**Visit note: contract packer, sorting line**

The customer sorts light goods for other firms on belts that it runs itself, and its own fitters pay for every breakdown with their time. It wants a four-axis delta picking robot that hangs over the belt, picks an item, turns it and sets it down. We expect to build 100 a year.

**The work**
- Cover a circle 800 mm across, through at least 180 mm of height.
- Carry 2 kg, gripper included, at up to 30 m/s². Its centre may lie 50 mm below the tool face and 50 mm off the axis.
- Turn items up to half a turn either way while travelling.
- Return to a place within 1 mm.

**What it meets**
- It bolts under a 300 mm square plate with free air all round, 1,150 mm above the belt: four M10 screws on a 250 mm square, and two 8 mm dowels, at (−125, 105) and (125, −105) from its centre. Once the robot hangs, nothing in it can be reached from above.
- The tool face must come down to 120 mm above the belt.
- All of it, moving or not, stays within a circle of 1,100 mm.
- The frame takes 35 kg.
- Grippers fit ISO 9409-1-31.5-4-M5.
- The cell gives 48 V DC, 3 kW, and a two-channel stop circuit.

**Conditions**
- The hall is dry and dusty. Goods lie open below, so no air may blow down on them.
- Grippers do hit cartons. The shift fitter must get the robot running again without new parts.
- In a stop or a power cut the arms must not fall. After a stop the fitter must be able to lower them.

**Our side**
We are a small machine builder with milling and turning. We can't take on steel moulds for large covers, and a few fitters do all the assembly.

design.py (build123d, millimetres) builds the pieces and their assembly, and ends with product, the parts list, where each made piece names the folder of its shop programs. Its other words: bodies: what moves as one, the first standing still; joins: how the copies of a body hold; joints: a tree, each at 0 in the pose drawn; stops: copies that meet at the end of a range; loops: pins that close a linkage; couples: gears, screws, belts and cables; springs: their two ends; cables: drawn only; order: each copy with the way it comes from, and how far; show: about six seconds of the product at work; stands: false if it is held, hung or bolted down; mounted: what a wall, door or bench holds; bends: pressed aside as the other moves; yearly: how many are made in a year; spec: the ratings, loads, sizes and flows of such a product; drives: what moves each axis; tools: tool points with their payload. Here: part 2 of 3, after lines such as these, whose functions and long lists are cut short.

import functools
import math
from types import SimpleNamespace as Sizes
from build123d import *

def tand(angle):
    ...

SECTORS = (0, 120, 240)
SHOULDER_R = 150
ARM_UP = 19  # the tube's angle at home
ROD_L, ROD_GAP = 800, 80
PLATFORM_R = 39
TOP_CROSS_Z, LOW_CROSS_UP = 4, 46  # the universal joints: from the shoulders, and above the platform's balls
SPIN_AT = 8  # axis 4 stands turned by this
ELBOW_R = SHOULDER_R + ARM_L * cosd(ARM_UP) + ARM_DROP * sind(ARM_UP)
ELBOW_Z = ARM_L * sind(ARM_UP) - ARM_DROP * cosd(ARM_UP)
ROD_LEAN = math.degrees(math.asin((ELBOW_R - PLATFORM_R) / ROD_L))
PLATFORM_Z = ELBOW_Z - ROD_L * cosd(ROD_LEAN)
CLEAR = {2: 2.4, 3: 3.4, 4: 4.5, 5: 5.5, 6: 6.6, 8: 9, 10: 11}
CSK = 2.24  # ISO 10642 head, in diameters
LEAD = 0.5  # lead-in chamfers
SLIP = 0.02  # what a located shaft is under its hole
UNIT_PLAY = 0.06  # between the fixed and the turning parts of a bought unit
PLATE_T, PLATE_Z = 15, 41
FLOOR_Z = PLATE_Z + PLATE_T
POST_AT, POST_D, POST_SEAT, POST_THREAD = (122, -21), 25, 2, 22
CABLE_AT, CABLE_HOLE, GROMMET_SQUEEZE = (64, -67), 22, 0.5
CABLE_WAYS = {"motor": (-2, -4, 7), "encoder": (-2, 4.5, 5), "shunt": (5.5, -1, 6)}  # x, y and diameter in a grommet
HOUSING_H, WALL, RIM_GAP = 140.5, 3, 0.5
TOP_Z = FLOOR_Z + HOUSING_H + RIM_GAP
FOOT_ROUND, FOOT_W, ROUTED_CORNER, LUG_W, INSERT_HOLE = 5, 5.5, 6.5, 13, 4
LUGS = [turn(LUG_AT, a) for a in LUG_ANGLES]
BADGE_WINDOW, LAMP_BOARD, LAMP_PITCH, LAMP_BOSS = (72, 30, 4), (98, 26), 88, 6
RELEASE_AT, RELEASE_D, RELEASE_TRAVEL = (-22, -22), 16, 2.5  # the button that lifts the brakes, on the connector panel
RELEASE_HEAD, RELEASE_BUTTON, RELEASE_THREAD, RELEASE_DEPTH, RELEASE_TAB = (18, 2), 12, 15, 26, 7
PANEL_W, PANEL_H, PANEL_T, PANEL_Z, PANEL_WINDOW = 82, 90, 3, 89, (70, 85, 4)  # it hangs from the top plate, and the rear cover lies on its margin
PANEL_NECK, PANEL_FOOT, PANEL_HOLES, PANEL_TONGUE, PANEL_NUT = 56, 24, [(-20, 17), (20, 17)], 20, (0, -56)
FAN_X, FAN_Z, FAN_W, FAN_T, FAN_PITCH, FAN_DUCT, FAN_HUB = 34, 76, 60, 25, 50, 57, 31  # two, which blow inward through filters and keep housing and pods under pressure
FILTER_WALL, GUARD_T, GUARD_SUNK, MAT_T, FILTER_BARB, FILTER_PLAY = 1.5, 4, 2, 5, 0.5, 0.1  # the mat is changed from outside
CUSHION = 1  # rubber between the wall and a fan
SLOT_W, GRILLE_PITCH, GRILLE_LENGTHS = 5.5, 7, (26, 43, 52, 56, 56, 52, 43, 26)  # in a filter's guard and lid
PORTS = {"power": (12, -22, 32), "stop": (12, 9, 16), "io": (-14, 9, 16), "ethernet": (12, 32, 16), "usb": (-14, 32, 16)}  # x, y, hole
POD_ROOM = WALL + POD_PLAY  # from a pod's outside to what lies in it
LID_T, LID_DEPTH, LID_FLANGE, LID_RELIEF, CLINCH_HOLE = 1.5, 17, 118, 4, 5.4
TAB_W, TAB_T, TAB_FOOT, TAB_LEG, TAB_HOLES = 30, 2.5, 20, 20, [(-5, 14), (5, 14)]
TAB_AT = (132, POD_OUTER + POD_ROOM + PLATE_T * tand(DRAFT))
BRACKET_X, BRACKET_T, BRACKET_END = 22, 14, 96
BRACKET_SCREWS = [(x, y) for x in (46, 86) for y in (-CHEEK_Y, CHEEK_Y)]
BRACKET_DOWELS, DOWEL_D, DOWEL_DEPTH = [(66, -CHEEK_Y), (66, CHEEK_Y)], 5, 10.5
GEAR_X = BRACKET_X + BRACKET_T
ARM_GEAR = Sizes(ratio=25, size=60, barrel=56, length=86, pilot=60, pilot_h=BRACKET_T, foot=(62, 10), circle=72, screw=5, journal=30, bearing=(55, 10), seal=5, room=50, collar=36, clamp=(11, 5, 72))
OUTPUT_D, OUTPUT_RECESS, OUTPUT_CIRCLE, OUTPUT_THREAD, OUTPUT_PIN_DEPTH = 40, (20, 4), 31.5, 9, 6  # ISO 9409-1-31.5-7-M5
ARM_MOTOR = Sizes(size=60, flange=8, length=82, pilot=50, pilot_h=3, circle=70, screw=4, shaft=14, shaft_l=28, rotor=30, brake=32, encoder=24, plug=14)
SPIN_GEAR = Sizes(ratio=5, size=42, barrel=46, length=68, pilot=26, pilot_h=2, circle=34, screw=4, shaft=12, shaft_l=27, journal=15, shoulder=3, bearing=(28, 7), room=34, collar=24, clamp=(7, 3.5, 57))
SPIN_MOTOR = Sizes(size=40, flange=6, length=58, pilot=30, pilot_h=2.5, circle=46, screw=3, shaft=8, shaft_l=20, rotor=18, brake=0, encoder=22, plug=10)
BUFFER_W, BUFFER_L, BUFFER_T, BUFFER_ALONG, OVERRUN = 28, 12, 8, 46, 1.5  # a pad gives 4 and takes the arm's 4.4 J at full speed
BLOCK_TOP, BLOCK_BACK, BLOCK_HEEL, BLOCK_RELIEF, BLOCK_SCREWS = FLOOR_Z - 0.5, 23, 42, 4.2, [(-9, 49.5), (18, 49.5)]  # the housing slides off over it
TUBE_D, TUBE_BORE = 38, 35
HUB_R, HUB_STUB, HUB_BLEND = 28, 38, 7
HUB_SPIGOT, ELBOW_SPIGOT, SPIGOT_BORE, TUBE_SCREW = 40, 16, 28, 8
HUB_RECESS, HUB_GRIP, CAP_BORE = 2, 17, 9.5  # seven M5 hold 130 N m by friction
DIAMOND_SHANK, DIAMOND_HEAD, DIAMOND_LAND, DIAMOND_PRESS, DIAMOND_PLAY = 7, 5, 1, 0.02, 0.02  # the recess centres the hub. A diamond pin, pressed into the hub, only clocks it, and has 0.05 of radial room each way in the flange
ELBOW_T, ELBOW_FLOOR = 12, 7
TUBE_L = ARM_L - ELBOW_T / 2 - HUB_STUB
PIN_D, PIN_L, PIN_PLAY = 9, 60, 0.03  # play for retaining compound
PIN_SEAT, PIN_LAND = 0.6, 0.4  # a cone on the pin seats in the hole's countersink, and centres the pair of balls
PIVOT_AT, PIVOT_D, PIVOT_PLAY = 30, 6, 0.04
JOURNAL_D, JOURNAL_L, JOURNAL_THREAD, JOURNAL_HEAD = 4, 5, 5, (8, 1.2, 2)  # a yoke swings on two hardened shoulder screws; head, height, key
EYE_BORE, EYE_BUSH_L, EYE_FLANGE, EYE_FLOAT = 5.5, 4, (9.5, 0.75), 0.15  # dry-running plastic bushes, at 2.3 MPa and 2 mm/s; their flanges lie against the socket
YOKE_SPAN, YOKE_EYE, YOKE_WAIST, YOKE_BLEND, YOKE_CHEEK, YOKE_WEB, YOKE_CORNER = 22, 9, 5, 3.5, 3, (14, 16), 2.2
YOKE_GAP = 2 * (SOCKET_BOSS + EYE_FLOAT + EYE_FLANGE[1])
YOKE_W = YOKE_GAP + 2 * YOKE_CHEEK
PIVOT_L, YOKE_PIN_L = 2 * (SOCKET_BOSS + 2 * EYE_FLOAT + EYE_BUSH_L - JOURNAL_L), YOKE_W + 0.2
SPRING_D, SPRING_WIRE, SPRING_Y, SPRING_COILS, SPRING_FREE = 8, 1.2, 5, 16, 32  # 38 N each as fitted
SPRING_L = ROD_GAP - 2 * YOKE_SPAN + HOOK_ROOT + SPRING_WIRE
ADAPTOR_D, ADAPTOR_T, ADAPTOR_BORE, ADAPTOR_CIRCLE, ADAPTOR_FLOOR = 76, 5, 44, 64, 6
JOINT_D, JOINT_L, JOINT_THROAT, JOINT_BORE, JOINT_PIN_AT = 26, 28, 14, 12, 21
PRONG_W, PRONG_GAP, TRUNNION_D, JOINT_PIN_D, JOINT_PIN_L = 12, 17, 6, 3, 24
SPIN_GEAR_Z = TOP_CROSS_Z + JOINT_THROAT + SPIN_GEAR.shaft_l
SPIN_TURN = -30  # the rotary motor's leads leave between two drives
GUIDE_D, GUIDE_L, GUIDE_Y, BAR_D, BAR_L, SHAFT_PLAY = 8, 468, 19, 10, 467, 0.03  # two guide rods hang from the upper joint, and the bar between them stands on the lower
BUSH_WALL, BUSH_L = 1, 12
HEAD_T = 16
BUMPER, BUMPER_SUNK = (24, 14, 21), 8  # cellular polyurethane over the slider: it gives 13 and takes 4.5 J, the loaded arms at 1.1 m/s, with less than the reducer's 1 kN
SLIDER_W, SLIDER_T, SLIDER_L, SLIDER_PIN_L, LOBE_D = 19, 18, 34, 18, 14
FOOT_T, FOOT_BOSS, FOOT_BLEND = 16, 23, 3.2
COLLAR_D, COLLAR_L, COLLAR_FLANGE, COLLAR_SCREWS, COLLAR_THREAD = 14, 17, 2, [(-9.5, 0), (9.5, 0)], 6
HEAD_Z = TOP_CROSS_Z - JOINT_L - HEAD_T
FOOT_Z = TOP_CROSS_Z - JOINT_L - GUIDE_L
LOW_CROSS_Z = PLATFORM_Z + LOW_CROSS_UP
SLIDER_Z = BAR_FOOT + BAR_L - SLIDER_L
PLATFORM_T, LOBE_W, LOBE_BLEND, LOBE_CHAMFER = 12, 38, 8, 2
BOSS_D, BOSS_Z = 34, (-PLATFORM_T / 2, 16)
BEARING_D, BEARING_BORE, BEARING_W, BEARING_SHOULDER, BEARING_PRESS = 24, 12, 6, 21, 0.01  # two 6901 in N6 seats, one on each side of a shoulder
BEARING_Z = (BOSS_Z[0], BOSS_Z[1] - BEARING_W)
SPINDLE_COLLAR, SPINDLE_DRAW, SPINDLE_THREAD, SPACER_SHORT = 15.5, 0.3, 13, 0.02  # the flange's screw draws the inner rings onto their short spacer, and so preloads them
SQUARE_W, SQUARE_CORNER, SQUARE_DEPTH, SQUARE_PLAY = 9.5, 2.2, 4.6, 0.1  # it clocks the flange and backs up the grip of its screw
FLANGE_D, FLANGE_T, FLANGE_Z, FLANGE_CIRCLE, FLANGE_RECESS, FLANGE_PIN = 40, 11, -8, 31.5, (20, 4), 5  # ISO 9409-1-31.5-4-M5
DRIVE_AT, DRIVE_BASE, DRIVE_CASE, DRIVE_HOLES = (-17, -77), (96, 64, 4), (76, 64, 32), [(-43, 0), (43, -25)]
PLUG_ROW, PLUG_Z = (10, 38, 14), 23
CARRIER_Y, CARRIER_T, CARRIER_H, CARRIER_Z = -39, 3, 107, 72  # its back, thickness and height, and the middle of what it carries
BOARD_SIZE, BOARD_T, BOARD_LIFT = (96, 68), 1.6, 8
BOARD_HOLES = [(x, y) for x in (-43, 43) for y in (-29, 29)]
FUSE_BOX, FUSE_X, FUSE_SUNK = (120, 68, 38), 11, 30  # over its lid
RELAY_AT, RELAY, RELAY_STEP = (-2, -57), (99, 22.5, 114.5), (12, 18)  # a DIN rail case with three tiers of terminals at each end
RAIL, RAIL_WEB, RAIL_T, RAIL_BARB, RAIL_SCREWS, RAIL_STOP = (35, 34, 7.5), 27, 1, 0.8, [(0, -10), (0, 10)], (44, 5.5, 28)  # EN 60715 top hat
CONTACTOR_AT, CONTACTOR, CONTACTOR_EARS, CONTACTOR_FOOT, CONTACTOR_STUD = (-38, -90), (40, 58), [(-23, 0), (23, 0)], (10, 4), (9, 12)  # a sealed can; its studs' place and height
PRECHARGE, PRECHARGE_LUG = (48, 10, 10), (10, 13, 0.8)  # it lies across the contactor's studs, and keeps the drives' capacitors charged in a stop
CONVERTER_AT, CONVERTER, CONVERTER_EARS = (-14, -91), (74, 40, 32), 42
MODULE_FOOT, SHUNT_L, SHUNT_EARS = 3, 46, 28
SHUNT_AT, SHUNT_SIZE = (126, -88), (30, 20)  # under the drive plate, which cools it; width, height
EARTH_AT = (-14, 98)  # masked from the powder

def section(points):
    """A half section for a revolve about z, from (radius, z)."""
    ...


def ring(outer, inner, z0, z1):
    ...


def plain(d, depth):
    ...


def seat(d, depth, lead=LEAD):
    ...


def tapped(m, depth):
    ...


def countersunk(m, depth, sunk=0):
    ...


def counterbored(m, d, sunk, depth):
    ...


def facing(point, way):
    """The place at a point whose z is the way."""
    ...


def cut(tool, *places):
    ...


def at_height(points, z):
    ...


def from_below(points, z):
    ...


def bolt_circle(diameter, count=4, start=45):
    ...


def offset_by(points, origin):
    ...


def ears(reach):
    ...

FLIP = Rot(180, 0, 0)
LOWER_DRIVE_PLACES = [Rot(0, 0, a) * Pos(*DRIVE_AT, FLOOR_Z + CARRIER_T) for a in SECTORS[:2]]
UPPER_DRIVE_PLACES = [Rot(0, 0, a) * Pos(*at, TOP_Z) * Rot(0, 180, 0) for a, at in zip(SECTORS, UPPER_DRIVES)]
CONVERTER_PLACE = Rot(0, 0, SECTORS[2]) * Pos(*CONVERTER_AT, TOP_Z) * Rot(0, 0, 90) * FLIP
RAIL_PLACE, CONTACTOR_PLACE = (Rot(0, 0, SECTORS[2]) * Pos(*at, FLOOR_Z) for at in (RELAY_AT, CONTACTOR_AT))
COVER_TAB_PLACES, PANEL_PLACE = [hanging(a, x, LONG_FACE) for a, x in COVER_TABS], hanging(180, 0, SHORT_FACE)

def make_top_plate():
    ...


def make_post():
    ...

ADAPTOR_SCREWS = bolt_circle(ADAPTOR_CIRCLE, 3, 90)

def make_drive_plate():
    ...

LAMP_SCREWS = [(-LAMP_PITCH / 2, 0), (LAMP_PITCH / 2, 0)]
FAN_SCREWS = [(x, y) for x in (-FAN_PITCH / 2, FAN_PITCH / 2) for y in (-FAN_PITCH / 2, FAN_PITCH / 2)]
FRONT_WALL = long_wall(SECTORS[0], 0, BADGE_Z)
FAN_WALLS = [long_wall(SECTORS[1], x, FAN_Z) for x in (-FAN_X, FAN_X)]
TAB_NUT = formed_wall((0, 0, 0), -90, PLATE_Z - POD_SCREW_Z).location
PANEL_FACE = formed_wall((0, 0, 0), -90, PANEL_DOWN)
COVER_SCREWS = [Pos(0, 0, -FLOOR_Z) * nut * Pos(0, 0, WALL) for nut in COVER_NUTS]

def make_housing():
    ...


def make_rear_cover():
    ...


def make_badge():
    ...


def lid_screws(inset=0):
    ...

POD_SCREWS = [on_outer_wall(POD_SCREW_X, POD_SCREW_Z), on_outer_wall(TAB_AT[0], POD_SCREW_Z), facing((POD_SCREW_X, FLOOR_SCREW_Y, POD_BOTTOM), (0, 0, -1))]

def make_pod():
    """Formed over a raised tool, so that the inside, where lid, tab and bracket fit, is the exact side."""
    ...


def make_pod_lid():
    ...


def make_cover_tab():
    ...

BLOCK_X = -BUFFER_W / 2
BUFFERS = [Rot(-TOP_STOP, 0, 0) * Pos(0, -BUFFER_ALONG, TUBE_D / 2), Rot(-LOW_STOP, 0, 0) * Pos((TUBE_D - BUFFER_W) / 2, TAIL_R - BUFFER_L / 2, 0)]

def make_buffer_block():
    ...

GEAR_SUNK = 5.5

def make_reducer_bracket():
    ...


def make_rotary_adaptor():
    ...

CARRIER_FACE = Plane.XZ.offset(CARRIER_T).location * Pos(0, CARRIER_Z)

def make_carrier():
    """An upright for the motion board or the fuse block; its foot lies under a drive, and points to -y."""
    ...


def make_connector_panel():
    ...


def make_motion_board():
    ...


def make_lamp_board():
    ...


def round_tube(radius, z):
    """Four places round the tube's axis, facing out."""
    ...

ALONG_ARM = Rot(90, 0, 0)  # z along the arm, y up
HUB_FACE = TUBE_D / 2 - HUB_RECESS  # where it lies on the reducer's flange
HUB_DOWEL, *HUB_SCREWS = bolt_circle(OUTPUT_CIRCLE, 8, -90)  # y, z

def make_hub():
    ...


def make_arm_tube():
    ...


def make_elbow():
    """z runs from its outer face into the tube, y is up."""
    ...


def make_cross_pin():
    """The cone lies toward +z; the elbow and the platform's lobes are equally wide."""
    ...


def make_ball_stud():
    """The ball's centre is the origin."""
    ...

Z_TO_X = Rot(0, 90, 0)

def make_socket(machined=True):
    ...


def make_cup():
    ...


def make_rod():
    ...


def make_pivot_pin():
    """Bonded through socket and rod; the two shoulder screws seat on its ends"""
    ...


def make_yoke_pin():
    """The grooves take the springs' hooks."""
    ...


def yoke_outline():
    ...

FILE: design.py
def make_yoke():
    """z is the pivot, and the springs pull to +x."""
    with BuildPart() as yoke:
        extrude(yoke_outline(), amount=YOKE_W / 2, both=True)
        with BuildSketch(Plane.XZ):
            with Locations((YOKE_WEB[0] - YOKE_SPAN / 2, 0), (YOKE_WEB[1] + YOKE_SPAN / 2, 0)):
                RectangleRounded(YOKE_SPAN, YOKE_GAP, YOKE_CORNER)
        extrude(amount=YOKE_EYE, both=True, mode=Mode.SUBTRACT)
        cut(plain(EYE_BORE, YOKE_W), (0, 0, YOKE_W / 2))
        cut(plain(PIVOT_D, YOKE_W), (YOKE_SPAN, 0, YOKE_W / 2))
    return yoke.part


def make_spring():
    with BuildPart() as spring:
        revolve(ring(SPRING_D, SPRING_D - 2 * SPRING_WIRE, 0, SPRING_L))
    return spring.part


# Telescope: the three shafts stand in a row along y, and their pins lie along x
def across(d, z, radius):
    """A cross hole along y."""
    cut(plain(d, 2 * radius), facing((0, radius, z), (0, 1, 0)))


def pin_holes(points, z, width):
    """Where the spring pins' holes begin."""
    return [facing((width / 2, y, z), (1, 0, 0)) for _, y in points]


GUIDES, MIDDLE = [(0, -GUIDE_Y), (0, GUIDE_Y)], [(0, 0)]
JOINT_SEAT, JOINT_PIN_IN = JOINT_L - JOINT_THROAT, JOINT_L - JOINT_PIN_AT  # from the end of a joint's hub
GUIDE_SEAT, BAR_SEAT = GUIDE_D + 2 * BUSH_WALL, BAR_D + 2 * BUSH_WALL


def bore_through(d, points, z0, z1):
    """Reamed holes with a lead-in at both ends."""
    cut(seat(d, z1 - z0, 0.3), *at_height(points, z1), *from_below(points, z0))


def row_outline(width, boss=0):
    with BuildSketch() as outline:
        SlotCenterToCenter(2 * GUIDE_Y, width, rotation=90)
        if boss:
            Circle(boss / 2)
            fillet([v for v in outline.vertices() if abs(v.X) < boss / 2 - 1 and abs(v.Y) < boss / 2], FOOT_BLEND)
    return outline.sketch


def bumper_outline():
    with BuildSketch() as outline:
        SlotOverall(*BUMPER[:2], rotation=90)
    return outline.sketch


def make_head_block():
    """It holds the guide rods' upper ends and the bumper"""
    r, top = (JOINT_BORE - SLIP) / 2, HEAD_T + JOINT_SEAT
    with BuildPart() as block:
        extrude(row_outline(SLIDER_W), amount=HEAD_T)
        revolve(section([(0, HEAD_T), (r, HEAD_T), (r, top - LEAD), (r - LEAD, top), (0, top)]))
        bore_through(GUIDE_D, GUIDES, 0, HEAD_T)
        extrude(bumper_outline(), amount=BUMPER_SUNK, mode=Mode.SUBTRACT)
        cut(plain(JOINT_PIN_D, SLIDER_W), *pin_holes(GUIDES, HEAD_T / 2, SLIDER_W), *pin_holes(MIDDLE, HEAD_T + JOINT_PIN_IN, SLIDER_W))
    return block.part


def make_slider():
    """Fast on the bar; its bushes take the torque from the guide rods, 40 N each as rated."""
    with BuildPart() as slider:
        extrude(Pos(0, 0, SLIDER_L) * row_outline(SLIDER_W), amount=-SLIDER_T)
        with Locations(*GUIDES):
            Cylinder(LOBE_D / 2, SLIDER_L, align=(Align.CENTER, Align.CENTER, Align.MIN))
        bore_through(GUIDE_SEAT, GUIDES, 0, SLIDER_L)
        bore_through(BAR_D, MIDDLE, SLIDER_L - SLIDER_T, SLIDER_L)
        cut(plain(JOINT_PIN_D, SLIDER_W), *pin_holes(MIDDLE, SLIDER_L - SLIDER_T / 2, SLIDER_W))
    return slider.part


def make_foot_block():
    """With its two pins driven out it comes off the guide rods, and stays on the bar."""
    with BuildPart() as block:
        extrude(row_outline(LOBE_D, FOOT_BOSS), amount=FOOT_T)
        bore_through(GUIDE_D, GUIDES, 0, FOOT_T)
        bore_through(COLLAR_D, MIDDLE, 0, FOOT_T)
        cut(tapped(2, COLLAR_THREAD), *at_height(COLLAR_SCREWS, FOOT_T))
        cut(plain(JOINT_PIN_D, LOBE_D), *pin_holes(GUIDES, FOOT_T / 2, LOBE_D))
    return block.part


def make_collar():
    """It holds the bar's two bushes in the foot block; its flange bears on z = 0."""
    r, pilot, flange = COLLAR_D / 2, (COLLAR_D - SLIP) / 2, FOOT_BOSS / 2
    with BuildPart() as collar:
        revolve(section([(0, -FOOT_T), (pilot - 0.3, -FOOT_T), (pilot, 0.3 - FOOT_T), (pilot, 0), (flange, 0), (flange, COLLAR_FLANGE), (r, COLLAR_FLANGE), (r, COLLAR_L - 0.3), (r - 0.3, COLLAR_L), (0, COLLAR_L)]))
        bore_through(BAR_SEAT, MIDDLE, -FOOT_T, COLLAR_L)
        cut(plain(CLEAR[2], COLLAR_FLANGE), *at_height(COLLAR_SCREWS, COLLAR_FLANGE))
    return collar.part


def make_shaft(d, length, *pins):
    """A ground shaft, f7, with a cross hole at each of these heights."""
    r = (d - SHAFT_PLAY) / 2
    with BuildPart() as shaft:
        revolve(section([(0, 0), (r - LEAD, 0), (r, LEAD), (r, length - LEAD), (r - LEAD, length), (0, length)]))
        for z in pins:
            cut(plain(JOINT_PIN_D, d), *pin_holes(MIDDLE, z, d))
    return shaft.part


# Platform
LOBE_R = PLATFORM_R + PLATFORM_T / 2
PLATFORM_PINS = [Rot(0, 0, a) * facing((LOBE_W / 2, -PLATFORM_R, 0), (1, 0, 0)) for a in SECTORS]


def platform_outline():
    with BuildSketch() as outline:
        with PolarLocations(0, 3):
            Rectangle(LOBE_W, LOBE_R, align=(Align.CENTER, Align.MAX))
        fillet([v for v in outline.vertices() if math.hypot(v.X, v.Y) < LOBE_R], LOBE_BLEND)
    return outline.sketch


def make_platform():
    with BuildPart() as platform:
        extrude(platform_outline(), amount=PLATFORM_T / 2, both=True)
        chamfer([e for e in platform.edges().filter_by(Axis.Z, reverse=True) if abs(math.hypot(e.center().X, e.center().Y) - LOBE_R) < 0.01], LOBE_CHAMFER)
        revolve(ring(BOSS_D, 0, *BOSS_Z))
        cut(seat(BEARING_D - BEARING_PRESS, BEARING_W), (0, 0, BOSS_Z[1]), *from_below(MIDDLE, BOSS_Z[0]))
        cut(plain(BEARING_SHOULDER, BOSS_Z[1] - BOSS_Z[0]), (0, 0, BOSS_Z[1]))
        cut(seat(PIN_D, LOBE_W, PIN_SEAT), *PLATFORM_PINS)
    return platform.part


SPINDLE_FOOT, SPINDLE_SEAT, SPINDLE_TOP = BOSS_Z[0] - SQUARE_DEPTH + SPINDLE_DRAW, LOW_CROSS_UP - JOINT_L, LOW_CROSS_UP - JOINT_THROAT


def drive_square(play=0):
    with BuildSketch() as square:
        RectangleRounded(SQUARE_W - play, SQUARE_W - play, SQUARE_CORNER)
    return square.sketch


def make_spindle():
    r, collar, end = (JOINT_BORE - SLIP) / 2, SPINDLE_COLLAR / 2, BOSS_Z[0] + SPINDLE_DRAW
    journal = (BEARING_BORE - BEARING_PRESS) / 2
    with BuildPart() as spindle:
        revolve(section([(0, end), (journal, end), (journal, BOSS_Z[1]), (collar, BOSS_Z[1]), (collar, SPINDLE_SEAT), (r, SPINDLE_SEAT), (r, SPINDLE_TOP - LEAD), (r - LEAD, SPINDLE_TOP), (0, SPINDLE_TOP)]))
        extrude(Pos(0, 0, end) * drive_square(SQUARE_PLAY), amount=SPINDLE_FOOT - end)
        chamfer(spindle.edges().group_by(Axis.Z)[0], 0.3)
        cut(tapped(5, SPINDLE_THREAD), *from_below(MIDDLE, SPINDLE_FOOT))
        across(JOINT_PIN_D, LOW_CROSS_UP - JOINT_PIN_AT, r)
    return spindle.part


SPACER_L = BEARING_Z[1] - BEARING_Z[0] - BEARING_W - SPACER_SHORT


def make_spindle_spacer():
    with BuildPart() as spacer:
        revolve(ring(SPINDLE_COLLAR, BEARING_BORE + 0.1, 0, SPACER_L))
    return spacer.part


FLANGE_PIN_AT, FLANGE_TOP = (-FLANGE_CIRCLE / 2, 0), FLANGE_T + BOSS_Z[0] - FLANGE_Z


def make_tool_flange():
    r = FLANGE_D / 2
    with BuildPart() as flange:
        revolve(section([(0, 0), (r - LEAD, 0), (r, LEAD), (r, FLANGE_T - LEAD), (r - LEAD, FLANGE_T), (0, FLANGE_T)]))
        revolve(ring(SPINDLE_COLLAR, 0, FLANGE_T, FLANGE_TOP))  # bears on the lower inner ring
        extrude(Pos(0, 0, FLANGE_TOP) * drive_square(), amount=-SQUARE_DEPTH, mode=Mode.SUBTRACT)
        cut(seat(*FLANGE_RECESS, 0.3), *from_below([(0, 0)], 0))
        cut(countersunk(5, FLANGE_T), *from_below([(0, 0)], FLANGE_RECESS[1]))
        cut(plain(5, FLANGE_T), *at_height(bolt_circle(FLANGE_CIRCLE), FLANGE_T))
        cut(plain(FLANGE_PIN, FLANGE_T), (*FLANGE_PIN_AT, FLANGE_T))
    return flange.part


# Bought units. A reducer's and a motor's z runs from its mounting face toward its tail.
ARM_BEARING_Z = ARM_GEAR.seal - ARM_GEAR.pilot_h
OUTPUT_Z = HUB_FACE - GEAR_X
OUTPUT_PIN, *OUTPUT_SCREWS = [(-z, y) for y, z in (HUB_DOWEL, *HUB_SCREWS)]


def reducer_levels(g):
    """Where the bearings, the gear room and the coupling room end."""
    return ARM_BEARING_Z + g.bearing[1] if g is ARM_GEAR else g.pilot_h + 2 * g.bearing[1] + 1, g.barrel - 2, g.length - 4


def make_reducer_housing(g, m):
    bearings, gears, coupling = reducer_levels(g)
    first = ARM_BEARING_Z if g is ARM_GEAR else g.pilot_h
    with BuildPart() as housing:
        revolve(ring(g.pilot - SLIP, 0, -g.pilot_h, 0))
        revolve(ring(g.size, 0, 0, g.barrel))
        if g is ARM_GEAR:
            with BuildSketch():
                RectangleRounded(g.foot[0], g.foot[0], 4)
            extrude(amount=g.foot[1])
        with BuildSketch(Plane.XY.offset(g.barrel)):
            RectangleRounded(g.size, g.size, 4)
        extrude(amount=g.length - g.barrel)
        revolve(section([(0, -g.pilot_h), (g.bearing[0] / 2 - 2, -g.pilot_h), (g.bearing[0] / 2 - 2, first), (g.bearing[0] / 2, first), (g.bearing[0] / 2, bearings), (g.room / 2, bearings), (g.room / 2, gears),
                         (g.collar / 2 + 0.1, gears), (g.collar / 2 + 0.1, coupling), (m.pilot / 2, coupling), (m.pilot / 2, g.length), (0, g.length)]), mode=Mode.SUBTRACT)
        cut(plain(g.screw, 10), *from_below(bolt_circle(g.circle), 0))
        cut(plain(m.screw, 3 * m.screw), *at_height(bolt_circle(m.circle), g.length))
        cut(plain(2 * m.screw, g.size / 2), facing((g.clamp[0], g.size / 2, g.clamp[2]), (0, 1, 0)))  # for the key
    return housing.part


def make_reducer_bearing(g):
    with BuildPart() as bearing:
        revolve(ring(g.bearing[0], g.journal + UNIT_PLAY, 0, g.bearing[1]))
        chamfer(bearing.edges().filter_by(GeomType.CIRCLE), 0.3)
    return bearing.part


def make_reducer_seal(g, runs_on, width):
    outer, shaft, z0, z1 = g.bearing[0] / 2 - 2, runs_on / 2, -g.pilot_h, width - g.pilot_h
    with BuildPart() as seal:
        revolve(section([(outer, z0), (outer, z1), (outer - 0.8, z1), (outer - 0.8, z0 + 1), (shaft + 1.1, z0 + 1), (shaft + 0.8, z1 - 0.5), (shaft - 0.35, z1 - 0.5), (shaft - 0.35, z1 - 1.5), (shaft + 0.4, z0)]))
    return seal.part


def planet_carrier(g):
    """The end of an output's section, from its journal."""
    bearings, gears, _ = reducer_levels(g)
    return [(g.journal / 2, bearings + 0.1), (g.room / 2 - 0.5, bearings + 0.1), (g.room / 2 - 0.5, (bearings + gears) / 2), (0, (bearings + gears) / 2)]


def make_output_flange():
    r, back = (OUTPUT_D - SLIP) / 2, ARM_BEARING_Z - 0.1
    with BuildPart() as output:
        revolve(section([(0, OUTPUT_Z), (r - 0.3, OUTPUT_Z), (r, OUTPUT_Z + 0.3), (r, back), (ARM_GEAR.journal / 2, back), *planet_carrier(ARM_GEAR)]))
        cut(seat(*OUTPUT_RECESS, 0.3), *from_below(MIDDLE, OUTPUT_Z))
        cut(plain(5, OUTPUT_THREAD), *from_below(OUTPUT_SCREWS, OUTPUT_Z))
        cut(seat(DOWEL_D, OUTPUT_PIN_DEPTH, 0.3), *from_below([OUTPUT_PIN], OUTPUT_Z))
    return output.part


def make_output_shaft():
    g, r = SPIN_GEAR, (SPIN_GEAR.shaft - SLIP) / 2
    with BuildPart() as output:
        revolve(section([(0, -g.shaft_l), (r - LEAD, -g.shaft_l), (r, LEAD - g.shaft_l), (r, -g.shoulder), (g.journal / 2, -g.shoulder), *planet_carrier(g)]))
        across(JOINT_PIN_D, JOINT_PIN_AT - JOINT_THROAT - g.shaft_l, g.shaft / 2)
    return output.part


def make_reducer_input(g, m):
    """The first stage with the clamp for the motor's shaft."""
    bearings, gears, coupling = reducer_levels(g)
    with BuildPart() as stage:
        revolve(ring(g.room - 1, 0, (bearings + gears) / 2 + 0.1, gears - 0.1))
        revolve(ring(g.collar, 0, gears - 0.1, coupling - 1))
        cut(plain(m.shaft, m.shaft_l + 1), (0, 0, g.length))
        with Locations((0, 0, g.length)):
            Box(g.collar, 1, m.shaft_l + 1, align=(Align.MIN, Align.CENTER, Align.MAX), mode=Mode.SUBTRACT)
        cut(counterbored(m.screw, 1.9 * m.screw, g.collar / 2 - g.clamp[1], g.collar / 2), facing((g.clamp[0], g.collar / 2, g.clamp[2]), (0, 1, 0)))
        cut(plain(m.screw, g.collar / 2), facing((g.clamp[0], 0, g.clamp[2]), (0, 1, 0)))
    return stage.part


def motor_outline(m):
    with BuildSketch() as outline:
        RectangleRounded(m.size, m.size, 4)
        with PolarLocations(m.circle / 2 + m.screw * 2, 4, 45):
            SlotOverall(m.screw * 6.2, m.screw * 2.2, mode=Mode.SUBTRACT)
    return outline.sketch


def make_motor_stator(m):
    with BuildPart() as stator:
        revolve(ring(m.pilot - SLIP, 0, -m.pilot_h, 0))
        with BuildSketch():
            RectangleRounded(m.size, m.size, 4)
            with Locations(*bolt_circle(m.circle)):
                Circle(CLEAR[m.screw] / 2, mode=Mode.SUBTRACT)
        extrude(amount=m.flange)
        extrude(Pos(0, 0, m.flange) * motor_outline(m), amount=m.length - m.flange)
        with Locations((0, m.size / 2, m.length - m.plug)):  # the power lead's outlet
            Box(m.plug * 1.4, m.plug, m.plug * 1.4, align=(Align.CENTER, Align.MIN, Align.CENTER))
        revolve(ring(m.shaft + UNIT_PLAY, 0, -m.pilot_h, m.length), mode=Mode.SUBTRACT)
        revolve(ring(m.rotor + 1, 0, m.flange + 4, m.length - m.flange), mode=Mode.SUBTRACT)
    return stator.part


def make_motor_rotor(m):
    with BuildPart() as rotor:
        revolve(ring(m.shaft, 0, -m.shaft_l, m.length + m.brake + m.encoder / 2))
        revolve(ring(m.rotor, 0, m.flange + 4.1, m.length - m.flange - 0.1))
    return rotor.part


def make_motor_brake(m):
    with BuildPart() as brake:
        extrude(motor_outline(m), amount=m.brake)
        revolve(ring(m.shaft + 0.5, 0, 0, m.brake), mode=Mode.SUBTRACT)
    return brake.part


def make_motor_encoder(m):
    with BuildPart() as encoder:
        extrude(motor_outline(m), amount=m.encoder)
        with Locations((0, m.size / 2, m.encoder / 2)):
            Box(m.plug, m.plug * 1.6, m.plug, align=(Align.CENTER, Align.MIN, Align.CENTER))
        revolve(ring(m.shaft + 0.5, 0, 0, m.encoder / 2 + 1), mode=Mode.SUBTRACT)
    return encoder.part


def make_joint_yoke(bore=JOINT_BORE):
    """One fork of a universal joint: the cross is at the origin, the prongs at +x and -x, the hub toward +z."""
    with BuildPart() as yoke:
        with BuildSketch(Plane.YZ):
            Circle(PRONG_W / 2)
            Rectangle(PRONG_W, JOINT_THROAT, align=(Align.CENTER, Align.MIN))
            Circle(TRUNNION_D / 2, mode=Mode.SUBTRACT)
        extrude(amount=JOINT_D, both=True)
        Box(PRONG_GAP, JOINT_D, 2 * JOINT_L, mode=Mode.SUBTRACT)
        Cylinder(JOINT_D / 2 - 0.05, 2 * JOINT_L, mode=Mode.INTERSECT)
        revolve(section([(bore / 2, JOINT_THROAT), (JOINT_D / 2, JOINT_THROAT), (JOINT_D / 2, JOINT_L - LEAD), (JOINT_D / 2 - LEAD, JOINT_L), (bore / 2 + 0.3, JOINT_L), (bore / 2, JOINT_L - 0.3)]))
        cut(plain(JOINT_PIN_D, JOINT_D), *pin_holes(MIDDLE, JOINT_PIN_AT, JOINT_D))
    return yoke.part


def make_joint_cross():
    with BuildPart() as cross:
        Box(PRONG_GAP - 0.1, PRONG_GAP - 0.1, 8)
        chamfer(cross.edges().filter_by(Axis.Z), 4)
        for lie in ((90, 0, 0), (0, 90, 0)):
            Cylinder((TRUNNION_D - PIVOT_PLAY) / 2, JOINT_D - 1, rotation=lie)
    return cross.part


def make_servo_drive():
    with BuildPart() as drive:
        Box(*DRIVE_BASE, align=(Align.CENTER, Align.CENTER, Align.MIN))
        Box(*DRIVE_CASE, align=(Align.CENTER, Align.CENTER, Align.MIN))
        with Locations((0, 0, DRIVE_CASE[2])), GridLocations(0, 8, 1, 7):  # cooling ribs
            Box(DRIVE_CASE[0], 4, 8, mode=Mode.SUBTRACT)
        with Locations((DRIVE_CASE[0] / 2, (DRIVE_CASE[1] - PLUG_ROW[1]) / 2, PLUG_Z)):
            Box(*PLUG_ROW, align=(Align.MIN, Align.CENTER, Align.CENTER))
        cut(plain(CLEAR[4], DRIVE_BASE[2]), *at_height(DRIVE_HOLES, DRIVE_BASE[2]))
    return drive.part


ON_FLOOR = (Align.CENTER, Align.CENTER, Align.MIN)


def make_module(width, length, height, reach, m):
    with BuildPart() as module:
        Box(width, 2 * reach + 9, MODULE_FOOT, align=ON_FLOOR)
        Box(width, length, height, align=ON_FLOOR)
        cut(plain(CLEAR[m], MODULE_FOOT), *at_height(ears(reach), MODULE_FOOT))
    return module.part


FUSE_SCREWS = offset_by(BOARD_HOLES, (-FUSE_X, 0))


def make_fuse_block():
    """A bolt-down main fuse, six blade fuses and the return bar under one lid, with the terminals at its ends; the inside isn't drawn"""
    length, width, height = FUSE_BOX
    with BuildPart() as block:
        with BuildSketch():
            RectangleRounded(length, width, 3)
        extrude(amount=FUSE_SUNK + MODULE_FOOT)
        with BuildSketch():
            RectangleRounded(length - 4, width - 20, 3)
        extrude(amount=height)
        cut(counterbored(3, 7, FUSE_SUNK, FUSE_SUNK + MODULE_FOOT), *at_height(FUSE_SCREWS, FUSE_SUNK + MODULE_FOOT))
    return block.part


def rail_section():
    (width, _, height), web = RAIL, RAIL_WEB / 2
    half = [(web, 0), (web, height - RAIL_T), (width / 2, height - RAIL_T), (width / 2, height), (web - RAIL_T, height), (web - RAIL_T, RAIL_T)]
    with BuildSketch() as hat:
        Polygon(*half, *[(-x, z) for x, z in half[::-1]], align=None)
    return Plane.XZ * hat.sketch


def make_rail():
    with BuildPart() as rail:
        extrude(rail_section(), amount=RAIL[1] / 2, both=True)
        cut(plain(CLEAR[4], RAIL_T), *at_height(RAIL_SCREWS, RAIL_T))
    return rail.part

def make_rail_unit(length, width, height, tiers=0):
    """A case whose foot clips round the rail's lips: the safety relay, or an end stop."""
    (step, rise), top = RELAY_STEP, RAIL[2] + height
    stairs = [(length / 2 - (k + j) * step, top - (tiers - k) * rise) for k in range(tiers) for j in (0, 1)]
    half = [(RAIL[0] / 2, RAIL[2]), (RAIL[0] / 2, RAIL[2] - RAIL_T), (RAIL[0] / 2 - RAIL_BARB, RAIL[2] - RAIL_T), (RAIL[0] / 2, RAIL[2] / 2), (length / 2, RAIL[2] / 2), *stairs, (length / 2 - tiers * step, top)]
    with BuildPart() as case:
        with BuildSketch(Plane.XZ):
            Polygon(*half, *[(-x, z) for x, z in half[::-1]], align=None)
        extrude(amount=width / 2, both=True)
    return case.part


STUDS = [(-CONTACTOR_STUD[0], 0), (CONTACTOR_STUD[0], 0)]


def make_contactor():
    d, height = CONTACTOR
    with BuildPart() as contactor:
        revolve(ring(d, 0, 0, height))
        fillet(contactor.edges().sort_by(Axis.Z)[-1], 2)
        with BuildSketch():
            SlotCenterToCenter(2 * CONTACTOR_EARS[1][0], CONTACTOR_FOOT[0])
        extrude(amount=CONTACTOR_FOOT[1])
        cut(counterbored(4, 8, height - CONTACTOR_FOOT[1], height), *at_height(CONTACTOR_EARS, height))
        with Locations(*at_height(STUDS, height)):
            Cylinder(2.5, CONTACTOR_STUD[1], align=ON_FLOOR)
    return contactor.part


def make_precharge():
    width, reach, t = PRECHARGE_LUG
    with BuildPart() as resistor:
        with Locations((0, -reach, 0)):
            Box(*PRECHARGE, align=ON_FLOOR)
        with BuildSketch():
            with Locations(*offset_by(STUDS, (0, -reach / 2))):
                SlotCenterToCenter(reach, width, rotation=90)
            with Locations(*STUDS):
                Circle(2.65, mode=Mode.SUBTRACT)
        extrude(amount=t)
    return resistor.part


PORT_DEPTH = 13


def make_port(d):
    """A panel socket: its flange bears on z = 0."""
    with BuildPart() as port:
        revolve(section([(0, -PORT_DEPTH), (d / 2 - 2, -PORT_DEPTH), (d / 2 - 2, -9), (d / 2, -9), (d / 2, 0), (d / 2 + 1.5, 0), (d / 2 + 1.5, 2), (d / 2 - 1, 2), (d / 2 - 1, 11), (d / 2 - 2.5, 11), (d / 2 - 2.5, 4), (0, 4)]))
    return port.part


def make_release_body():
    """Its head bears on z = 0."""
    (head, top), tabs = RELEASE_HEAD, (-4, 0, 4)
    with BuildPart() as body:
        revolve(ring(head, 0, 0, top))
        chamfer(body.edges().sort_by(Axis.Z)[-1], 0.8)
        revolve(ring(RELEASE_D, 0, -RELEASE_THREAD, 0))
        revolve(ring(RELEASE_D - 2, 0, -RELEASE_DEPTH, 0))
        with Locations(*[(x, 0, -RELEASE_DEPTH - RELEASE_TAB / 2) for x in tabs]):
            Box(0.5, 2.8, RELEASE_TAB)
        cut(plain(1.2, 1), *[facing((x + 0.5, 0, 2 - RELEASE_DEPTH - RELEASE_TAB), (1, 0, 0)) for x in tabs])
        cut(plain(RELEASE_BUTTON + 0.2, 2.6 + RELEASE_TRAVEL), (0, 0, top))
    return body.part


def make_release_button():
    with BuildPart() as button:
        revolve(ring(RELEASE_BUTTON, 0, RELEASE_HEAD[1] - 2.5, RELEASE_HEAD[1] + 0.3))
        fillet(button.edges().sort_by(Axis.Z)[-1], 0.25)
    return button.part


def make_nut(d, flats, height):
    with BuildPart() as nut:
        with BuildSketch():
            RegularPolygon(flats / 2, 6, major_radius=False)
            Circle(d / 2, mode=Mode.SUBTRACT)
        extrude(amount=height)
    return nut.part


def fan_outline():
    with BuildSketch() as outline:
        RectangleRounded(FAN_W, FAN_W, 4)
        Circle(FAN_DUCT / 2, mode=Mode.SUBTRACT)
        with Locations(*FAN_SCREWS):
            Circle(1.75, mode=Mode.SUBTRACT)
    return outline.sketch


def make_lock_nut():
    """M3, with its nylon collar."""
    with BuildPart() as nut:
        add(make_nut(3, 5.5, 2.4))
        revolve(ring(5.2, 3, 2.4, 4))
    return nut.part


def make_fan_gasket():
    with BuildPart() as gasket:
        extrude(fan_outline(), amount=CUSHION)
    return gasket.part


def make_fan():
    with BuildPart() as fan:
        extrude(fan_outline(), amount=FAN_T)
        with BuildSketch(Plane.XY.offset(FAN_T)):  # the motor and its struts, at the outlet
            Circle(FAN_HUB / 2)
            with PolarLocations((FAN_DUCT + FAN_HUB) / 4, 3, 30):
                Rectangle((FAN_DUCT - FAN_HUB) / 2 + 2, 3.8)
        extrude(amount=-3)
    return fan.part


def make_fan_rotor():
    with BuildPart() as rotor:
        revolve(ring(FAN_HUB, 0, 0.5, FAN_T - 3.4))
        with Locations((0, 0, 11)), PolarLocations(20, 7):
            Box(13, 19, 1, rotation=(50, 0, 0))
    return rotor.part


def filter_plan(outset=0):
    with BuildSketch() as plan:
        RectangleRounded(FAN_W + 2 * outset, FAN_W + 2 * outset, 4 + outset)
    return plan.sketch


def grille():
    with BuildSketch() as slots:
        for k, length in enumerate(GRILLE_LENGTHS):
            with Locations((0, (k - (len(GRILLE_LENGTHS) - 1) / 2) * GRILLE_PITCH)):
                SlotOverall(length, SLOT_W)
    return slots.sketch


def make_filter_guard():
    """The fan's screws hold it; the lid snaps behind its rim."""
    with BuildPart() as guard:
        extrude(filter_plan(-FILTER_BARB), amount=GUARD_T)
        extrude(Pos(0, 0, GUARD_T / 2) * filter_plan(), amount=GUARD_T / 2)
        extrude(grille(), amount=GUARD_T, mode=Mode.SUBTRACT)
        cut(counterbored(3, 6.2, GUARD_SUNK, GUARD_T), *at_height(FAN_SCREWS, GUARD_T))
    return guard.part


def make_filter_mat():
    with BuildPart() as mat:
        extrude(Pos(0, 0, GUARD_T) * filter_plan(), amount=MAT_T)
    return mat.part


def make_filter_lid():
    top = GUARD_T + MAT_T
    with BuildPart() as lid:
        extrude(Pos(0, 0, 0.5) * filter_plan(FILTER_WALL), amount=top + FILTER_WALL - 0.5)
        extrude(filter_plan(FILTER_PLAY), amount=top, mode=Mode.SUBTRACT)
        extrude(grille(), amount=top + FILTER_WALL, mode=Mode.SUBTRACT)
        with BuildSketch(Plane.YZ):  # a barb on two sides
            for side in (-1, 1):
                Polygon(*[(side * (FAN_W / 2 + y), z) for y, z in ((FILTER_PLAY, 0.5), (FILTER_PLAY, GUARD_T / 2), (FILTER_PLAY - FILTER_BARB, GUARD_T / 2))][::side], align=None)
        extrude(amount=FAN_W / 6, both=True)
    return lid.part


def make_grommet():
    """It grips each cable, and its two lips hold it in the plate; the slits that open it are left out"""
    r = (CABLE_HOLE + GROMMET_SQUEEZE) / 2
    with BuildPart() as grommet:
        revolve(section([(0, -PLATE_T - 2), (r - 0.5, -PLATE_T - 2), (r + 0.5, -PLATE_T), (r, -PLATE_T), (r, 0), (r + 2, 0), (r + 2, 1.5), (0, 1.5)]))
        for x, y, d in CABLE_WAYS.values():
            cut(plain(d, PLATE_T + 4), (x, y, 1.5))
    return grommet.part


def make_ring(outer, inner, length, z0=0):
    """Washers, inserts, pads, bushes, pins and bearing rings."""
    with BuildPart() as piece:
        revolve(ring(outer, inner, z0, z0 + length))
    return piece.part


def make_pin(length):
    """A spring pin: along x, about its middle."""
    with BuildPart() as pin:
        Cylinder(JOINT_PIN_D / 2, length, rotation=(0, 90, 0))
    return pin.part


def make_diamond_pin():
    """Its round shank lies below z = 0; its head bears on two lands, at +y and -y."""
    shank, head = (DOWEL_D + DIAMOND_PRESS) / 2, (DOWEL_D - DIAMOND_PLAY) / 2
    tip = math.sqrt(head ** 2 - (DIAMOND_LAND / 2) ** 2) + DIAMOND_LAND / 2 / tand(30)
    waist = tip * tand(30)
    with BuildPart() as pin:
        revolve(section([(0, -DIAMOND_SHANK), (shank - LEAD, -DIAMOND_SHANK), (shank, LEAD - DIAMOND_SHANK), (shank, 0), (head, 0), (head, DIAMOND_HEAD - LEAD), (head - LEAD, DIAMOND_HEAD), (0, DIAMOND_HEAD)]))
        with BuildSketch():
            Circle(DOWEL_D)
            Polygon((waist, 0), (0, tip), (-waist, 0), (0, -tip), align=None, mode=Mode.SUBTRACT)
        extrude(amount=DIAMOND_HEAD, mode=Mode.SUBTRACT)
    return pin.part


def make_eye_bush():
    """Its flange seats on z = 0, and its body lies below."""
    (flange, t), r, end = EYE_FLANGE, EYE_BORE / 2, EYE_FLANGE[1] - EYE_BUSH_L
    with BuildPart() as bush:
        revolve(section([(JOURNAL_D / 2, end), (r - 0.25, end), (r, end + LEAD), (r, 0), (flange / 2, 0), (flange / 2, t), (JOURNAL_D / 2, t)]))
    return bush.part


def make_shoulder_screw():
    """Its shoulder seats on z = 0."""
    (head, height, key), r = JOURNAL_HEAD, (JOURNAL_D - PIVOT_PLAY) / 2
    top = JOURNAL_L + height
    with BuildPart() as screw:
        revolve(section([(0, -JOURNAL_THREAD), (1.2, -JOURNAL_THREAD), (1.5, 0.3 - JOURNAL_THREAD), (1.5, 0), (r, 0), (r, JOURNAL_L), (head / 2, JOURNAL_L), (head / 2, top - 0.2), (head / 2 - 0.2, top), (0, top)]))
        with BuildSketch(Plane.XY.offset(top)):
            RegularPolygon(key / 2, 6, major_radius=False)
        extrude(amount=-key, mode=Mode.SUBTRACT)
    return screw.part


def make_clinch_nut():
    with BuildPart() as nut:
        revolve(section([(2, -0.9), (CLINCH_HOLE / 2, -0.9), (CLINCH_HOLE / 2, 0), (3.95, 0), (3.95, 2), (2, 2)]))
    return nut.part


def make_standoff(m, flats, length, stud):
    with BuildPart() as standoff:
        with BuildSketch():
            RegularPolygon(flats / 2, 6, major_radius=False)
        extrude(amount=length)
        revolve(ring(m, 0, -stud, 0))
        cut(plain(m, min(length - 1.5, 10)), (0, 0, length))
    return standoff.part


def make_bonding_boss():
    with BuildPart() as boss:
        revolve(section([(0, 0), (7, 0), (7, 1), (2.75, 1), (2.75, LAMP_BOSS), (1.5, LAMP_BOSS), (1.5, 1), (0, 1)]))
    return boss.part


def make_bumper():
    with BuildPart() as bumper:
        extrude(bumper_outline(), amount=-BUMPER[2])
    return bumper.part


def make_buffer():
    with BuildPart() as buffer:
        Box(BUFFER_W, BUFFER_L, BUFFER_T, align=(Align.CENTER, Align.CENTER, Align.MIN))
    return buffer.part


CAP_HEAD = {2: (3.8, 1.5), 3: (5.5, 2.5), 4: (7, 3), 5: (8.5, 4), 6: (10, 5)}  # ISO 4762: head, key
BUTTON_HEAD = {3: (5.7, 2), 4: (7.6, 2.5), 10: (17.5, 6)}  # ISO 7380
SUNK_KEY = {3: 2, 4: 2.5, 5: 3, 6: 4, 10: 6}  # ISO 10642
PAN_HEAD, LOW_HEAD = (8, 3.1, 4.4), (8, 1, 2)  # M4, ISO 7045 and ultra-low: head, height, recess


def make_pan_screw(length):
    head, top, recess = PAN_HEAD
    with BuildPart() as screw:
        with BuildSketch(Plane.XZ):
            with BuildLine():
                Polyline((0, top), (0, -length), (1.6, -length), (2, 0.4 - length), (2, 0), (head / 2, 0), (head / 2, 0.5 * top))
                RadiusArc((head / 2, 0.5 * top), (0, top), -0.8 * head)
            make_face()
        revolve()
        with BuildSketch(Plane.XY.offset(top)):
            for angle in (0, 90):
                Rectangle(recess, 1, rotation=angle)
        extrude(amount=-1.8, mode=Mode.SUBTRACT)
    return screw.part


def make_screw(kind, m, length):
    r, tip = m / 2, 0.1 * m
    with BuildPart() as screw:
        shank = [(0, -length), (r - tip, -length), (r, tip - length)]
        if kind == "ISO4762":
            (head, key), top = CAP_HEAD[m], m
            revolve(section([*shank, (r, 0), (head / 2, 0), (head / 2, top - tip), (head / 2 - tip, top), (0, top)]))
        elif kind == "ISO7380":
            (head, key), top = BUTTON_HEAD[m], 0.55 * m
            with BuildSketch(Plane.XZ):
                with BuildLine():
                    Polyline((0.65 * key, top), (0, top), *shank, (r, 0), (head / 2, 0), (head / 2, 0.15 * top))
                    RadiusArc((head / 2, 0.15 * top), (0.65 * key, top), -0.6 * head)
                make_face()
            revolve()
        elif kind == "ISO10642":
            key, top = SUNK_KEY[m], 0
            revolve(section([*shank, (r, r - CSK * r), (CSK * r, 0), (0, 0)]))
        else:
            head, top, key = LOW_HEAD
            revolve(section([*shank, (r, 0), (head / 2, 0), (head / 2, top - 0.2), (head / 2 - 0.2, top), (0, top)]))
        with BuildSketch(Plane.XY.offset(top)):
            RegularPolygon(key / 2, 6, major_radius=False)
        extrude(amount=-0.4 * m, mode=Mode.SUBTRACT)
    return screw.part


# Places
HANG = FLANGE_T - FLANGE_Z - PLATFORM_Z  # the tool flange is at z = 0
BASE = Pos(0, 0, HANG)
sectors = [BASE * Rot(0, 0, a) for a in SECTORS]
shoulders = [s * Pos(0, -SHOULDER_R, 0) for s in sectors]
arms = [s * Rot(-ARM_UP, 0, 0) for s in shoulders]
tubes = [a * ALONG_ARM * Pos(0, 0, HUB_STUB) for a in arms]
forearms = [s * Pos(0, -ELBOW_R, ELBOW_Z) * Rot(ROD_LEAN, 0, 0) for s in sectors]
rod_ends = [end for f in forearms for end in (f, f * Pos(0, 0, -ROD_L) * FLIP)]  # elbow, wrist of each forearm
sockets = [e * Rot(0, 0, a) * Pos(-ROD_GAP / 2, 0, 0) for e in rod_ends for a in (0, 180)]
yokes = [s * Pos(0, 0, -PIVOT_AT) * Rot(90, 0, 0) for s in sockets]
yoke_pins = [y * Pos(YOKE_SPAN, 0, 0) for y in yokes]
springs = [e * Pos(-SPRING_L / 2, y, -PIVOT_AT) * Z_TO_X for e in rod_ends for y in (-SPRING_Y, SPRING_Y)]
gears = [s * Pos(GEAR_X, 0, 0) * Z_TO_X for s in shoulders]
motors = [g * Pos(0, 0, ARM_GEAR.length) for g in gears]
tabs = [*[s * Pos(*TAB_AT, PLATE_Z) for s in shoulders], *[BASE * place for place in COVER_TAB_PLACES]]
spin_gear = BASE * Pos(0, 0, SPIN_GEAR_Z) * Rot(0, 0, SPIN_TURN)
spin_motor = spin_gear * Pos(0, 0, SPIN_GEAR.length) * Rot(0, 0, -90)
shaft, platform = BASE * Rot(0, 0, SPIN_AT), BASE * Pos(0, 0, PLATFORM_Z)
top_cross, low_cross, spindle, head, slider, foot = (shaft * Pos(0, 0, z) for z in (TOP_CROSS_Z, LOW_CROSS_Z, PLATFORM_Z, HEAD_Z, SLIDER_Z, FOOT_Z))
drive_yoke, bar_yoke, joint_yokes = top_cross * Rot(0, 0, 90), low_cross, [top_cross * FLIP, low_cross * Rot(0, 0, 90) * FLIP]
collar = foot * Pos(0, 0, FOOT_T)
housing = BASE * Pos(0, 0, FLOOR_Z)
panel = BASE * PANEL_PLACE
panel_face = panel * PANEL_FACE.location
lamp_board = housing * FRONT_WALL.location * Pos(0, 0, -WALL - LAMP_BOSS - BOARD_T)
carriers = [s * Pos(DRIVE_AT[0], CARRIER_Y, FLOOR_Z) for s in sectors[:2]]
motion_board, fuse_block = carriers[0] * CARRIER_FACE * Pos(0, 0, BOARD_LIFT), carriers[1] * CARRIER_FACE * Pos(FUSE_X, 0, 0)
drives = [BASE * place for place in (*LOWER_DRIVE_PLACES, *UPPER_DRIVE_PLACES)]
converter, rail, contactor = BASE * CONVERTER_PLACE, BASE * RAIL_PLACE, BASE * CONTACTOR_PLACE
ports = {name: panel_face * Pos(x, y) for name, (x, y, _) in PORTS.items()}
shunt = sectors[2] * Pos(*SHUNT_AT, PLATE_Z) * FLIP
release = panel_face * Pos(*RELEASE_AT)
outputs = [a * Pos(GEAR_X, 0, 0) * Z_TO_X for a in arms]
fan_walls = [housing * wall.location for wall in FAN_WALLS]
fans = [wall * Pos(0, 0, -WALL - CUSHION) * FLIP for wall in fan_walls]
OUT_OF_BRACKET = Rot(0, -90, 0)


def both_ends(z):
    """Two places on an axis that face away from each other; with a negative z, toward each other."""
    return [Pos(0, 0, z), Pos(0, 0, -z) * FLIP]


def copies(piece, places):
    return [place * piece for place in places]


def on(places, spots):
    """Each spot on each place."""
    return [place * (spot if isinstance(spot, Location) else Pos(*spot)) for place in places for spot in spots]


if __name__ == "__main__":
    assembly = Compound(children=[
        BASE * Pos(0, 0, PLATE_Z) * make_drive_plate(),  # Drive plate-1
        BASE * Pos(0, 0, TOP_Z) * make_top_plate(),  # Top plate-1
        *copies(make_post(), on(sectors, [(*POST_AT, FLOOR_Z - POST_SEAT)])),  # Post
        *copies(make_screw("ISO7380", 10, 30), on(sectors, from_below([POST_AT], PLATE_Z))),  # Post foot screw
        *copies(make_screw("ISO10642", 10, 30), on(sectors, [(*POST_AT, TOP_Z + PLATE_T)])),  # Post head screw
        housing * make_housing(),  # Housing-1
        *copies(make_ring(INSERT_HOLE, 3, WALL, -WALL), on([housing], from_below(LUGS, 0))),  # Housing insert
        *copies(make_screw("ISO7380", 3, 20), on([BASE], from_below(LUGS, PLATE_Z))),  # Housing screw
        housing * make_rear_cover(),  # Rear cover-1
        *copies(make_pan_screw(8), on([housing], COVER_SCREWS)),  # Cover screw
        housing * FRONT_WALL.location * make_badge(),  # Badge-1
        lamp_board * make_lamp_board(),  # Lamp board-1
        *copies(make_bonding_boss(), on([lamp_board], from_below(LAMP_SCREWS, BOARD_T + LAMP_BOSS))),  # Bonding boss
        *copies(make_screw("ISO7380", 3, 6), [*on([lamp_board], from_below(LAMP_SCREWS, 0)), *on([motion_board], at_height(BOARD_HOLES, BOARD_T))]),  # Board screw
        panel * make_connector_panel(),  # Connector panel-1
        *copies(make_screw("ISO7380", 4, 10), on([panel], from_below(PANEL_HOLES, -PANEL_T))),  # Panel screw
        panel_face * Pos(*PANEL_NUT, -PANEL_T) * FLIP * make_clinch_nut(),  # Panel nut-1
        ports["power"] * make_port(PORTS["power"][2]),  # Power socket-1
        ports["stop"] * make_port(PORTS["stop"][2]),  # Stop socket-1
        ports["io"] * make_port(PORTS["io"][2]),  # IO socket-1
        ports["ethernet"] * make_port(PORTS["ethernet"][2]),  # Ethernet socket-1
        ports["usb"] * make_port(PORTS["usb"][2]),  # USB socket-1
        ports["power"] * Pos(0, 0, -PANEL_T - 3) * make_nut(PORTS["power"][2], 36, 3),  # Power socket nut-1
        *copies(make_nut(16, 18, 3), on([ports[name] for name in ("stop", "io", "ethernet", "usb")], [(0, 0, -PANEL_T - 3)])),  # Socket nut
        *copies(make_fan_gasket(), on(fans, [(0, 0, -CUSHION)])),  # Fan gasket
        *copies(make_fan(), fans),  # Fan frame
        *copies(make_fan_rotor(), fans),  # Fan rotor
        *copies(make_filter_guard(), fan_walls),  # Filter guard
        *copies(make_filter_mat(), fan_walls),  # Filter mat
        *copies(make_filter_lid(), fan_walls),  # Filter lid
        *copies(make_screw("ISO7380", 3, 35), on(fan_walls, at_height(FAN_SCREWS, GUARD_T - GUARD_SUNK))),  # Fan screw
        *copies(make_lock_nut(), on(fans, at_height(FAN_SCREWS, FAN_T))),  # Fan nut
        release * make_release_body(),  # Brake release body-1
        release * make_release_button(),  # Brake release button-1
        release * Pos(0, 0, -PANEL_T - 3) * make_nut(RELEASE_D, 18, 3),  # Brake release nut-1
        *copies(make_grommet(), on(sectors, [(*CABLE_AT, FLOOR_Z)])),  # Grommet
        *copies(make_servo_drive(), drives),  # Servo drive
        *copies(make_screw("ISO4762", 4, 16), on(drives[:2], at_height(DRIVE_HOLES, DRIVE_BASE[2]))),  # Drive screw
        *copies(make_screw("ISO4762", 4, 10), on(drives[2:], at_height(DRIVE_HOLES, DRIVE_BASE[2]))),  # Upper drive screw
        BASE * Pos(*EARTH_AT, FLOOR_Z) * make_ring(8, 4.3, 1),  # Earth tag-1
        BASE * Pos(*EARTH_AT, FLOOR_Z + 1) * make_screw("ISO4762", 4, 10),  # Earth screw-1
        *copies(make_carrier(), carriers),  # Carrier
        *copies(make_standoff(3, 5.5, BOARD_LIFT, 6), on([motion_board], at_height(BOARD_HOLES, -BOARD_LIFT))),  # Board standoff
        motion_board * make_motion_board(),  # Motion board-1
        fuse_block * make_fuse_block(),  # Fuse block-1
        converter * make_module(CONVERTER[1], CONVERTER[0], CONVERTER[2], CONVERTER_EARS, 4),  # Converter-1
        *copies(make_screw("ISO4762", 4, 10), [*on([converter], at_height(ears(CONVERTER_EARS), MODULE_FOOT)), *on([contactor], at_height(CONTACTOR_EARS, CONTACTOR_FOOT[1]))]),  # Unit screw
        rail * make_rail(),  # Rail-1
        *copies(make_screw("ISO7380", 4, 10), on([rail], at_height(RAIL_SCREWS, RAIL_T))),  # Rail screw
        rail * make_rail_unit(*RELAY, 3),  # Safety relay-1
        *copies(make_rail_unit(*RAIL_STOP), on([rail], ears((RELAY[1] + RAIL_STOP[1]) / 2))),  # Rail stop
        contactor * make_contactor(),  # Contactor-1
        contactor * Pos(0, 0, CONTACTOR[1]) * make_precharge(),  # Precharge resistor-1
        *copies(make_nut(5, 8, 4.7), on([contactor], at_height(STUDS, CONTACTOR[1] + PRECHARGE_LUG[2]))),  # Stud nut
        shunt * make_module(SHUNT_SIZE[0], SHUNT_L, SHUNT_SIZE[1], SHUNT_EARS, 3),  # Shunt regulator-1
        *copies(make_screw("ISO4762", 3, 8), [*on([fuse_block], at_height(FUSE_SCREWS, MODULE_FOOT)), *on([shunt], at_height(ears(SHUNT_EARS), MODULE_FOOT))]),  # Module screw
        *copies(make_reducer_bracket(), shoulders),  # Reducer bracket
        *copies(make_screw("ISO10642", 6, 25), on(shoulders, at_height(BRACKET_SCREWS, FLOOR_Z))),  # Bracket screw
        *copies(make_ring(DOWEL_D, 0, 20), on(shoulders, at_height(BRACKET_DOWELS, PLATE_Z - DOWEL_DEPTH))),  # Bracket dowel
        *copies(make_reducer_housing(ARM_GEAR, ARM_MOTOR), gears),  # Arm reducer housing
        *copies(make_reducer_bearing(ARM_GEAR), on(gears, [(0, 0, ARM_BEARING_Z)])),  # Arm reducer bearing
        *copies(make_reducer_seal(ARM_GEAR, OUTPUT_D, ARM_GEAR.seal), gears),  # Arm reducer seal
        *copies(make_output_flange(), outputs),  # Arm reducer output
        *copies(make_reducer_input(ARM_GEAR, ARM_MOTOR), gears),  # Arm reducer input
        *copies(make_screw("ISO4762", 5, 16), on(gears, from_below(bolt_circle(ARM_GEAR.circle), GEAR_SUNK - BRACKET_T))),  # Reducer screw
        *copies(make_motor_stator(ARM_MOTOR), motors),  # Arm motor stator
        *copies(make_motor_rotor(ARM_MOTOR), motors),  # Arm motor rotor
        *copies(make_motor_brake(ARM_MOTOR), on(motors, [(0, 0, ARM_MOTOR.length)])),  # Arm motor brake
        *copies(make_motor_encoder(ARM_MOTOR), on(motors, [(0, 0, ARM_MOTOR.length + ARM_MOTOR.brake)])),  # Arm motor encoder
        *copies(make_screw("ISO4762", 4, 16), on(motors, at_height(bolt_circle(ARM_MOTOR.circle), ARM_MOTOR.flange))),  # Motor screw
        *copies(make_screw("ISO4762", 4, 16), on(gears, [facing(ARM_GEAR.clamp, (0, 1, 0))])),  # Arm coupling screw
        *copies(make_buffer_block(), shoulders),  # Buffer block
        *copies(make_buffer(), on(shoulders, BUFFERS)),  # Buffer
        *copies(make_screw("ISO4762", 6, 50), on(shoulders, [Pos(BLOCK_X, *p) * OUT_OF_BRACKET for p in BLOCK_SCREWS])),  # Block screw
        *copies(make_cover_tab(), tabs),  # Cover tab
        *copies(make_clinch_nut(), on(tabs, [TAB_NUT * Pos(0, 0, -TAB_T) * FLIP])),  # Tab nut
        *copies(make_screw("ISO7380", 4, 10), on(tabs, from_below(TAB_HOLES, -TAB_T))),  # Tab screw
        *copies(make_pod(), shoulders),  # Pod
        *copies(make_pod_lid(), shoulders),  # Pod lid
        *copies(make_clinch_nut(), on(on(shoulders, lid_screws(POD_ROOM + LID_T)), [FLIP])),  # Lid nut
        *copies(make_pan_screw(8), on(shoulders, [*POD_SCREWS, *lid_screws()])),  # Pod screw
        *copies(make_hub(), arms),  # Hub
        *copies(make_diamond_pin(), on(outputs, [(*OUTPUT_PIN, OUTPUT_Z)])),  # Hub dowel
        *copies(make_screw("ISO4762", 5, 25), on(outputs, from_below(OUTPUT_SCREWS, OUTPUT_Z - HUB_GRIP))),  # Output screw
        *copies(make_arm_tube(), tubes),  # Arm tube
        *copies(make_elbow(), on(tubes, [Pos(0, 0, TUBE_L + ELBOW_T) * Rot(0, 180, 0)])),  # Elbow
        *copies(make_screw("ISO10642", 3, 6), on(tubes, round_tube(TUBE_D / 2, TUBE_SCREW))),  # Hub screw
        *copies(make_screw("ISO10642", 3, 12), on(tubes, round_tube(TUBE_D / 2, TUBE_L - TUBE_SCREW))),  # Elbow screw
        *copies(make_cross_pin(), on(rod_ends, [Z_TO_X])),  # Cross pin
        *copies(make_ball_stud(), on(sockets, [Rot(0, -90, 0)])),  # Ball stud
        *copies(make_rod(), on(forearms, [(-ROD_GAP / 2, 0, 0), (ROD_GAP / 2, 0, 0)])),  # Rod
        *copies(make_socket(), sockets),  # Socket
        *copies(make_cup(), on(sockets, [Z_TO_X])),  # Cup
        *copies(make_yoke(), yokes),  # Yoke
        *copies(make_yoke_pin(), yoke_pins),  # Yoke pin
        *copies(make_screw("ultra-low", 4, 6), on(yoke_pins, both_ends(YOKE_PIN_L / 2))),  # Yoke screw
        *copies(make_eye_bush(), on(yokes, both_ends(-YOKE_GAP / 2))),  # Eye bush
        *copies(make_pivot_pin(), yokes),  # Pivot pin
        *copies(make_shoulder_screw(), on(yokes, both_ends(PIVOT_L / 2))),  # Pivot screw
        *copies(make_spring(), springs),  # Spring
        BASE * make_rotary_adaptor(),  # Rotary adaptor-1
        *copies(make_screw("ISO4762", 5, 16), on([BASE], at_height(ADAPTOR_SCREWS, FLOOR_Z + ADAPTOR_T))),  # Adaptor screw
        spin_gear * make_reducer_housing(SPIN_GEAR, SPIN_MOTOR),  # Rotary reducer housing-1
        *copies(make_reducer_bearing(SPIN_GEAR), on([spin_gear], [(0, 0, SPIN_GEAR.pilot_h + k * (SPIN_GEAR.bearing[1] + 1)) for k in (0, 1)])),  # Rotary reducer bearing
        spin_gear * make_reducer_seal(SPIN_GEAR, SPIN_GEAR.journal, 2 * SPIN_GEAR.pilot_h),  # Rotary reducer seal-1
        shaft * Pos(0, 0, SPIN_GEAR_Z) * make_output_shaft(),  # Rotary reducer output-1
        spin_gear * make_reducer_input(SPIN_GEAR, SPIN_MOTOR),  # Rotary reducer input-1
        *copies(make_screw("ISO7380", 4, 12), on([spin_gear], from_below(bolt_circle(SPIN_GEAR.circle), -ADAPTOR_FLOOR))),  # Rotary reducer screw
        spin_motor * make_motor_stator(SPIN_MOTOR),  # Rotary motor stator-1
        spin_motor * make_motor_rotor(SPIN_MOTOR),  # Rotary motor rotor-1
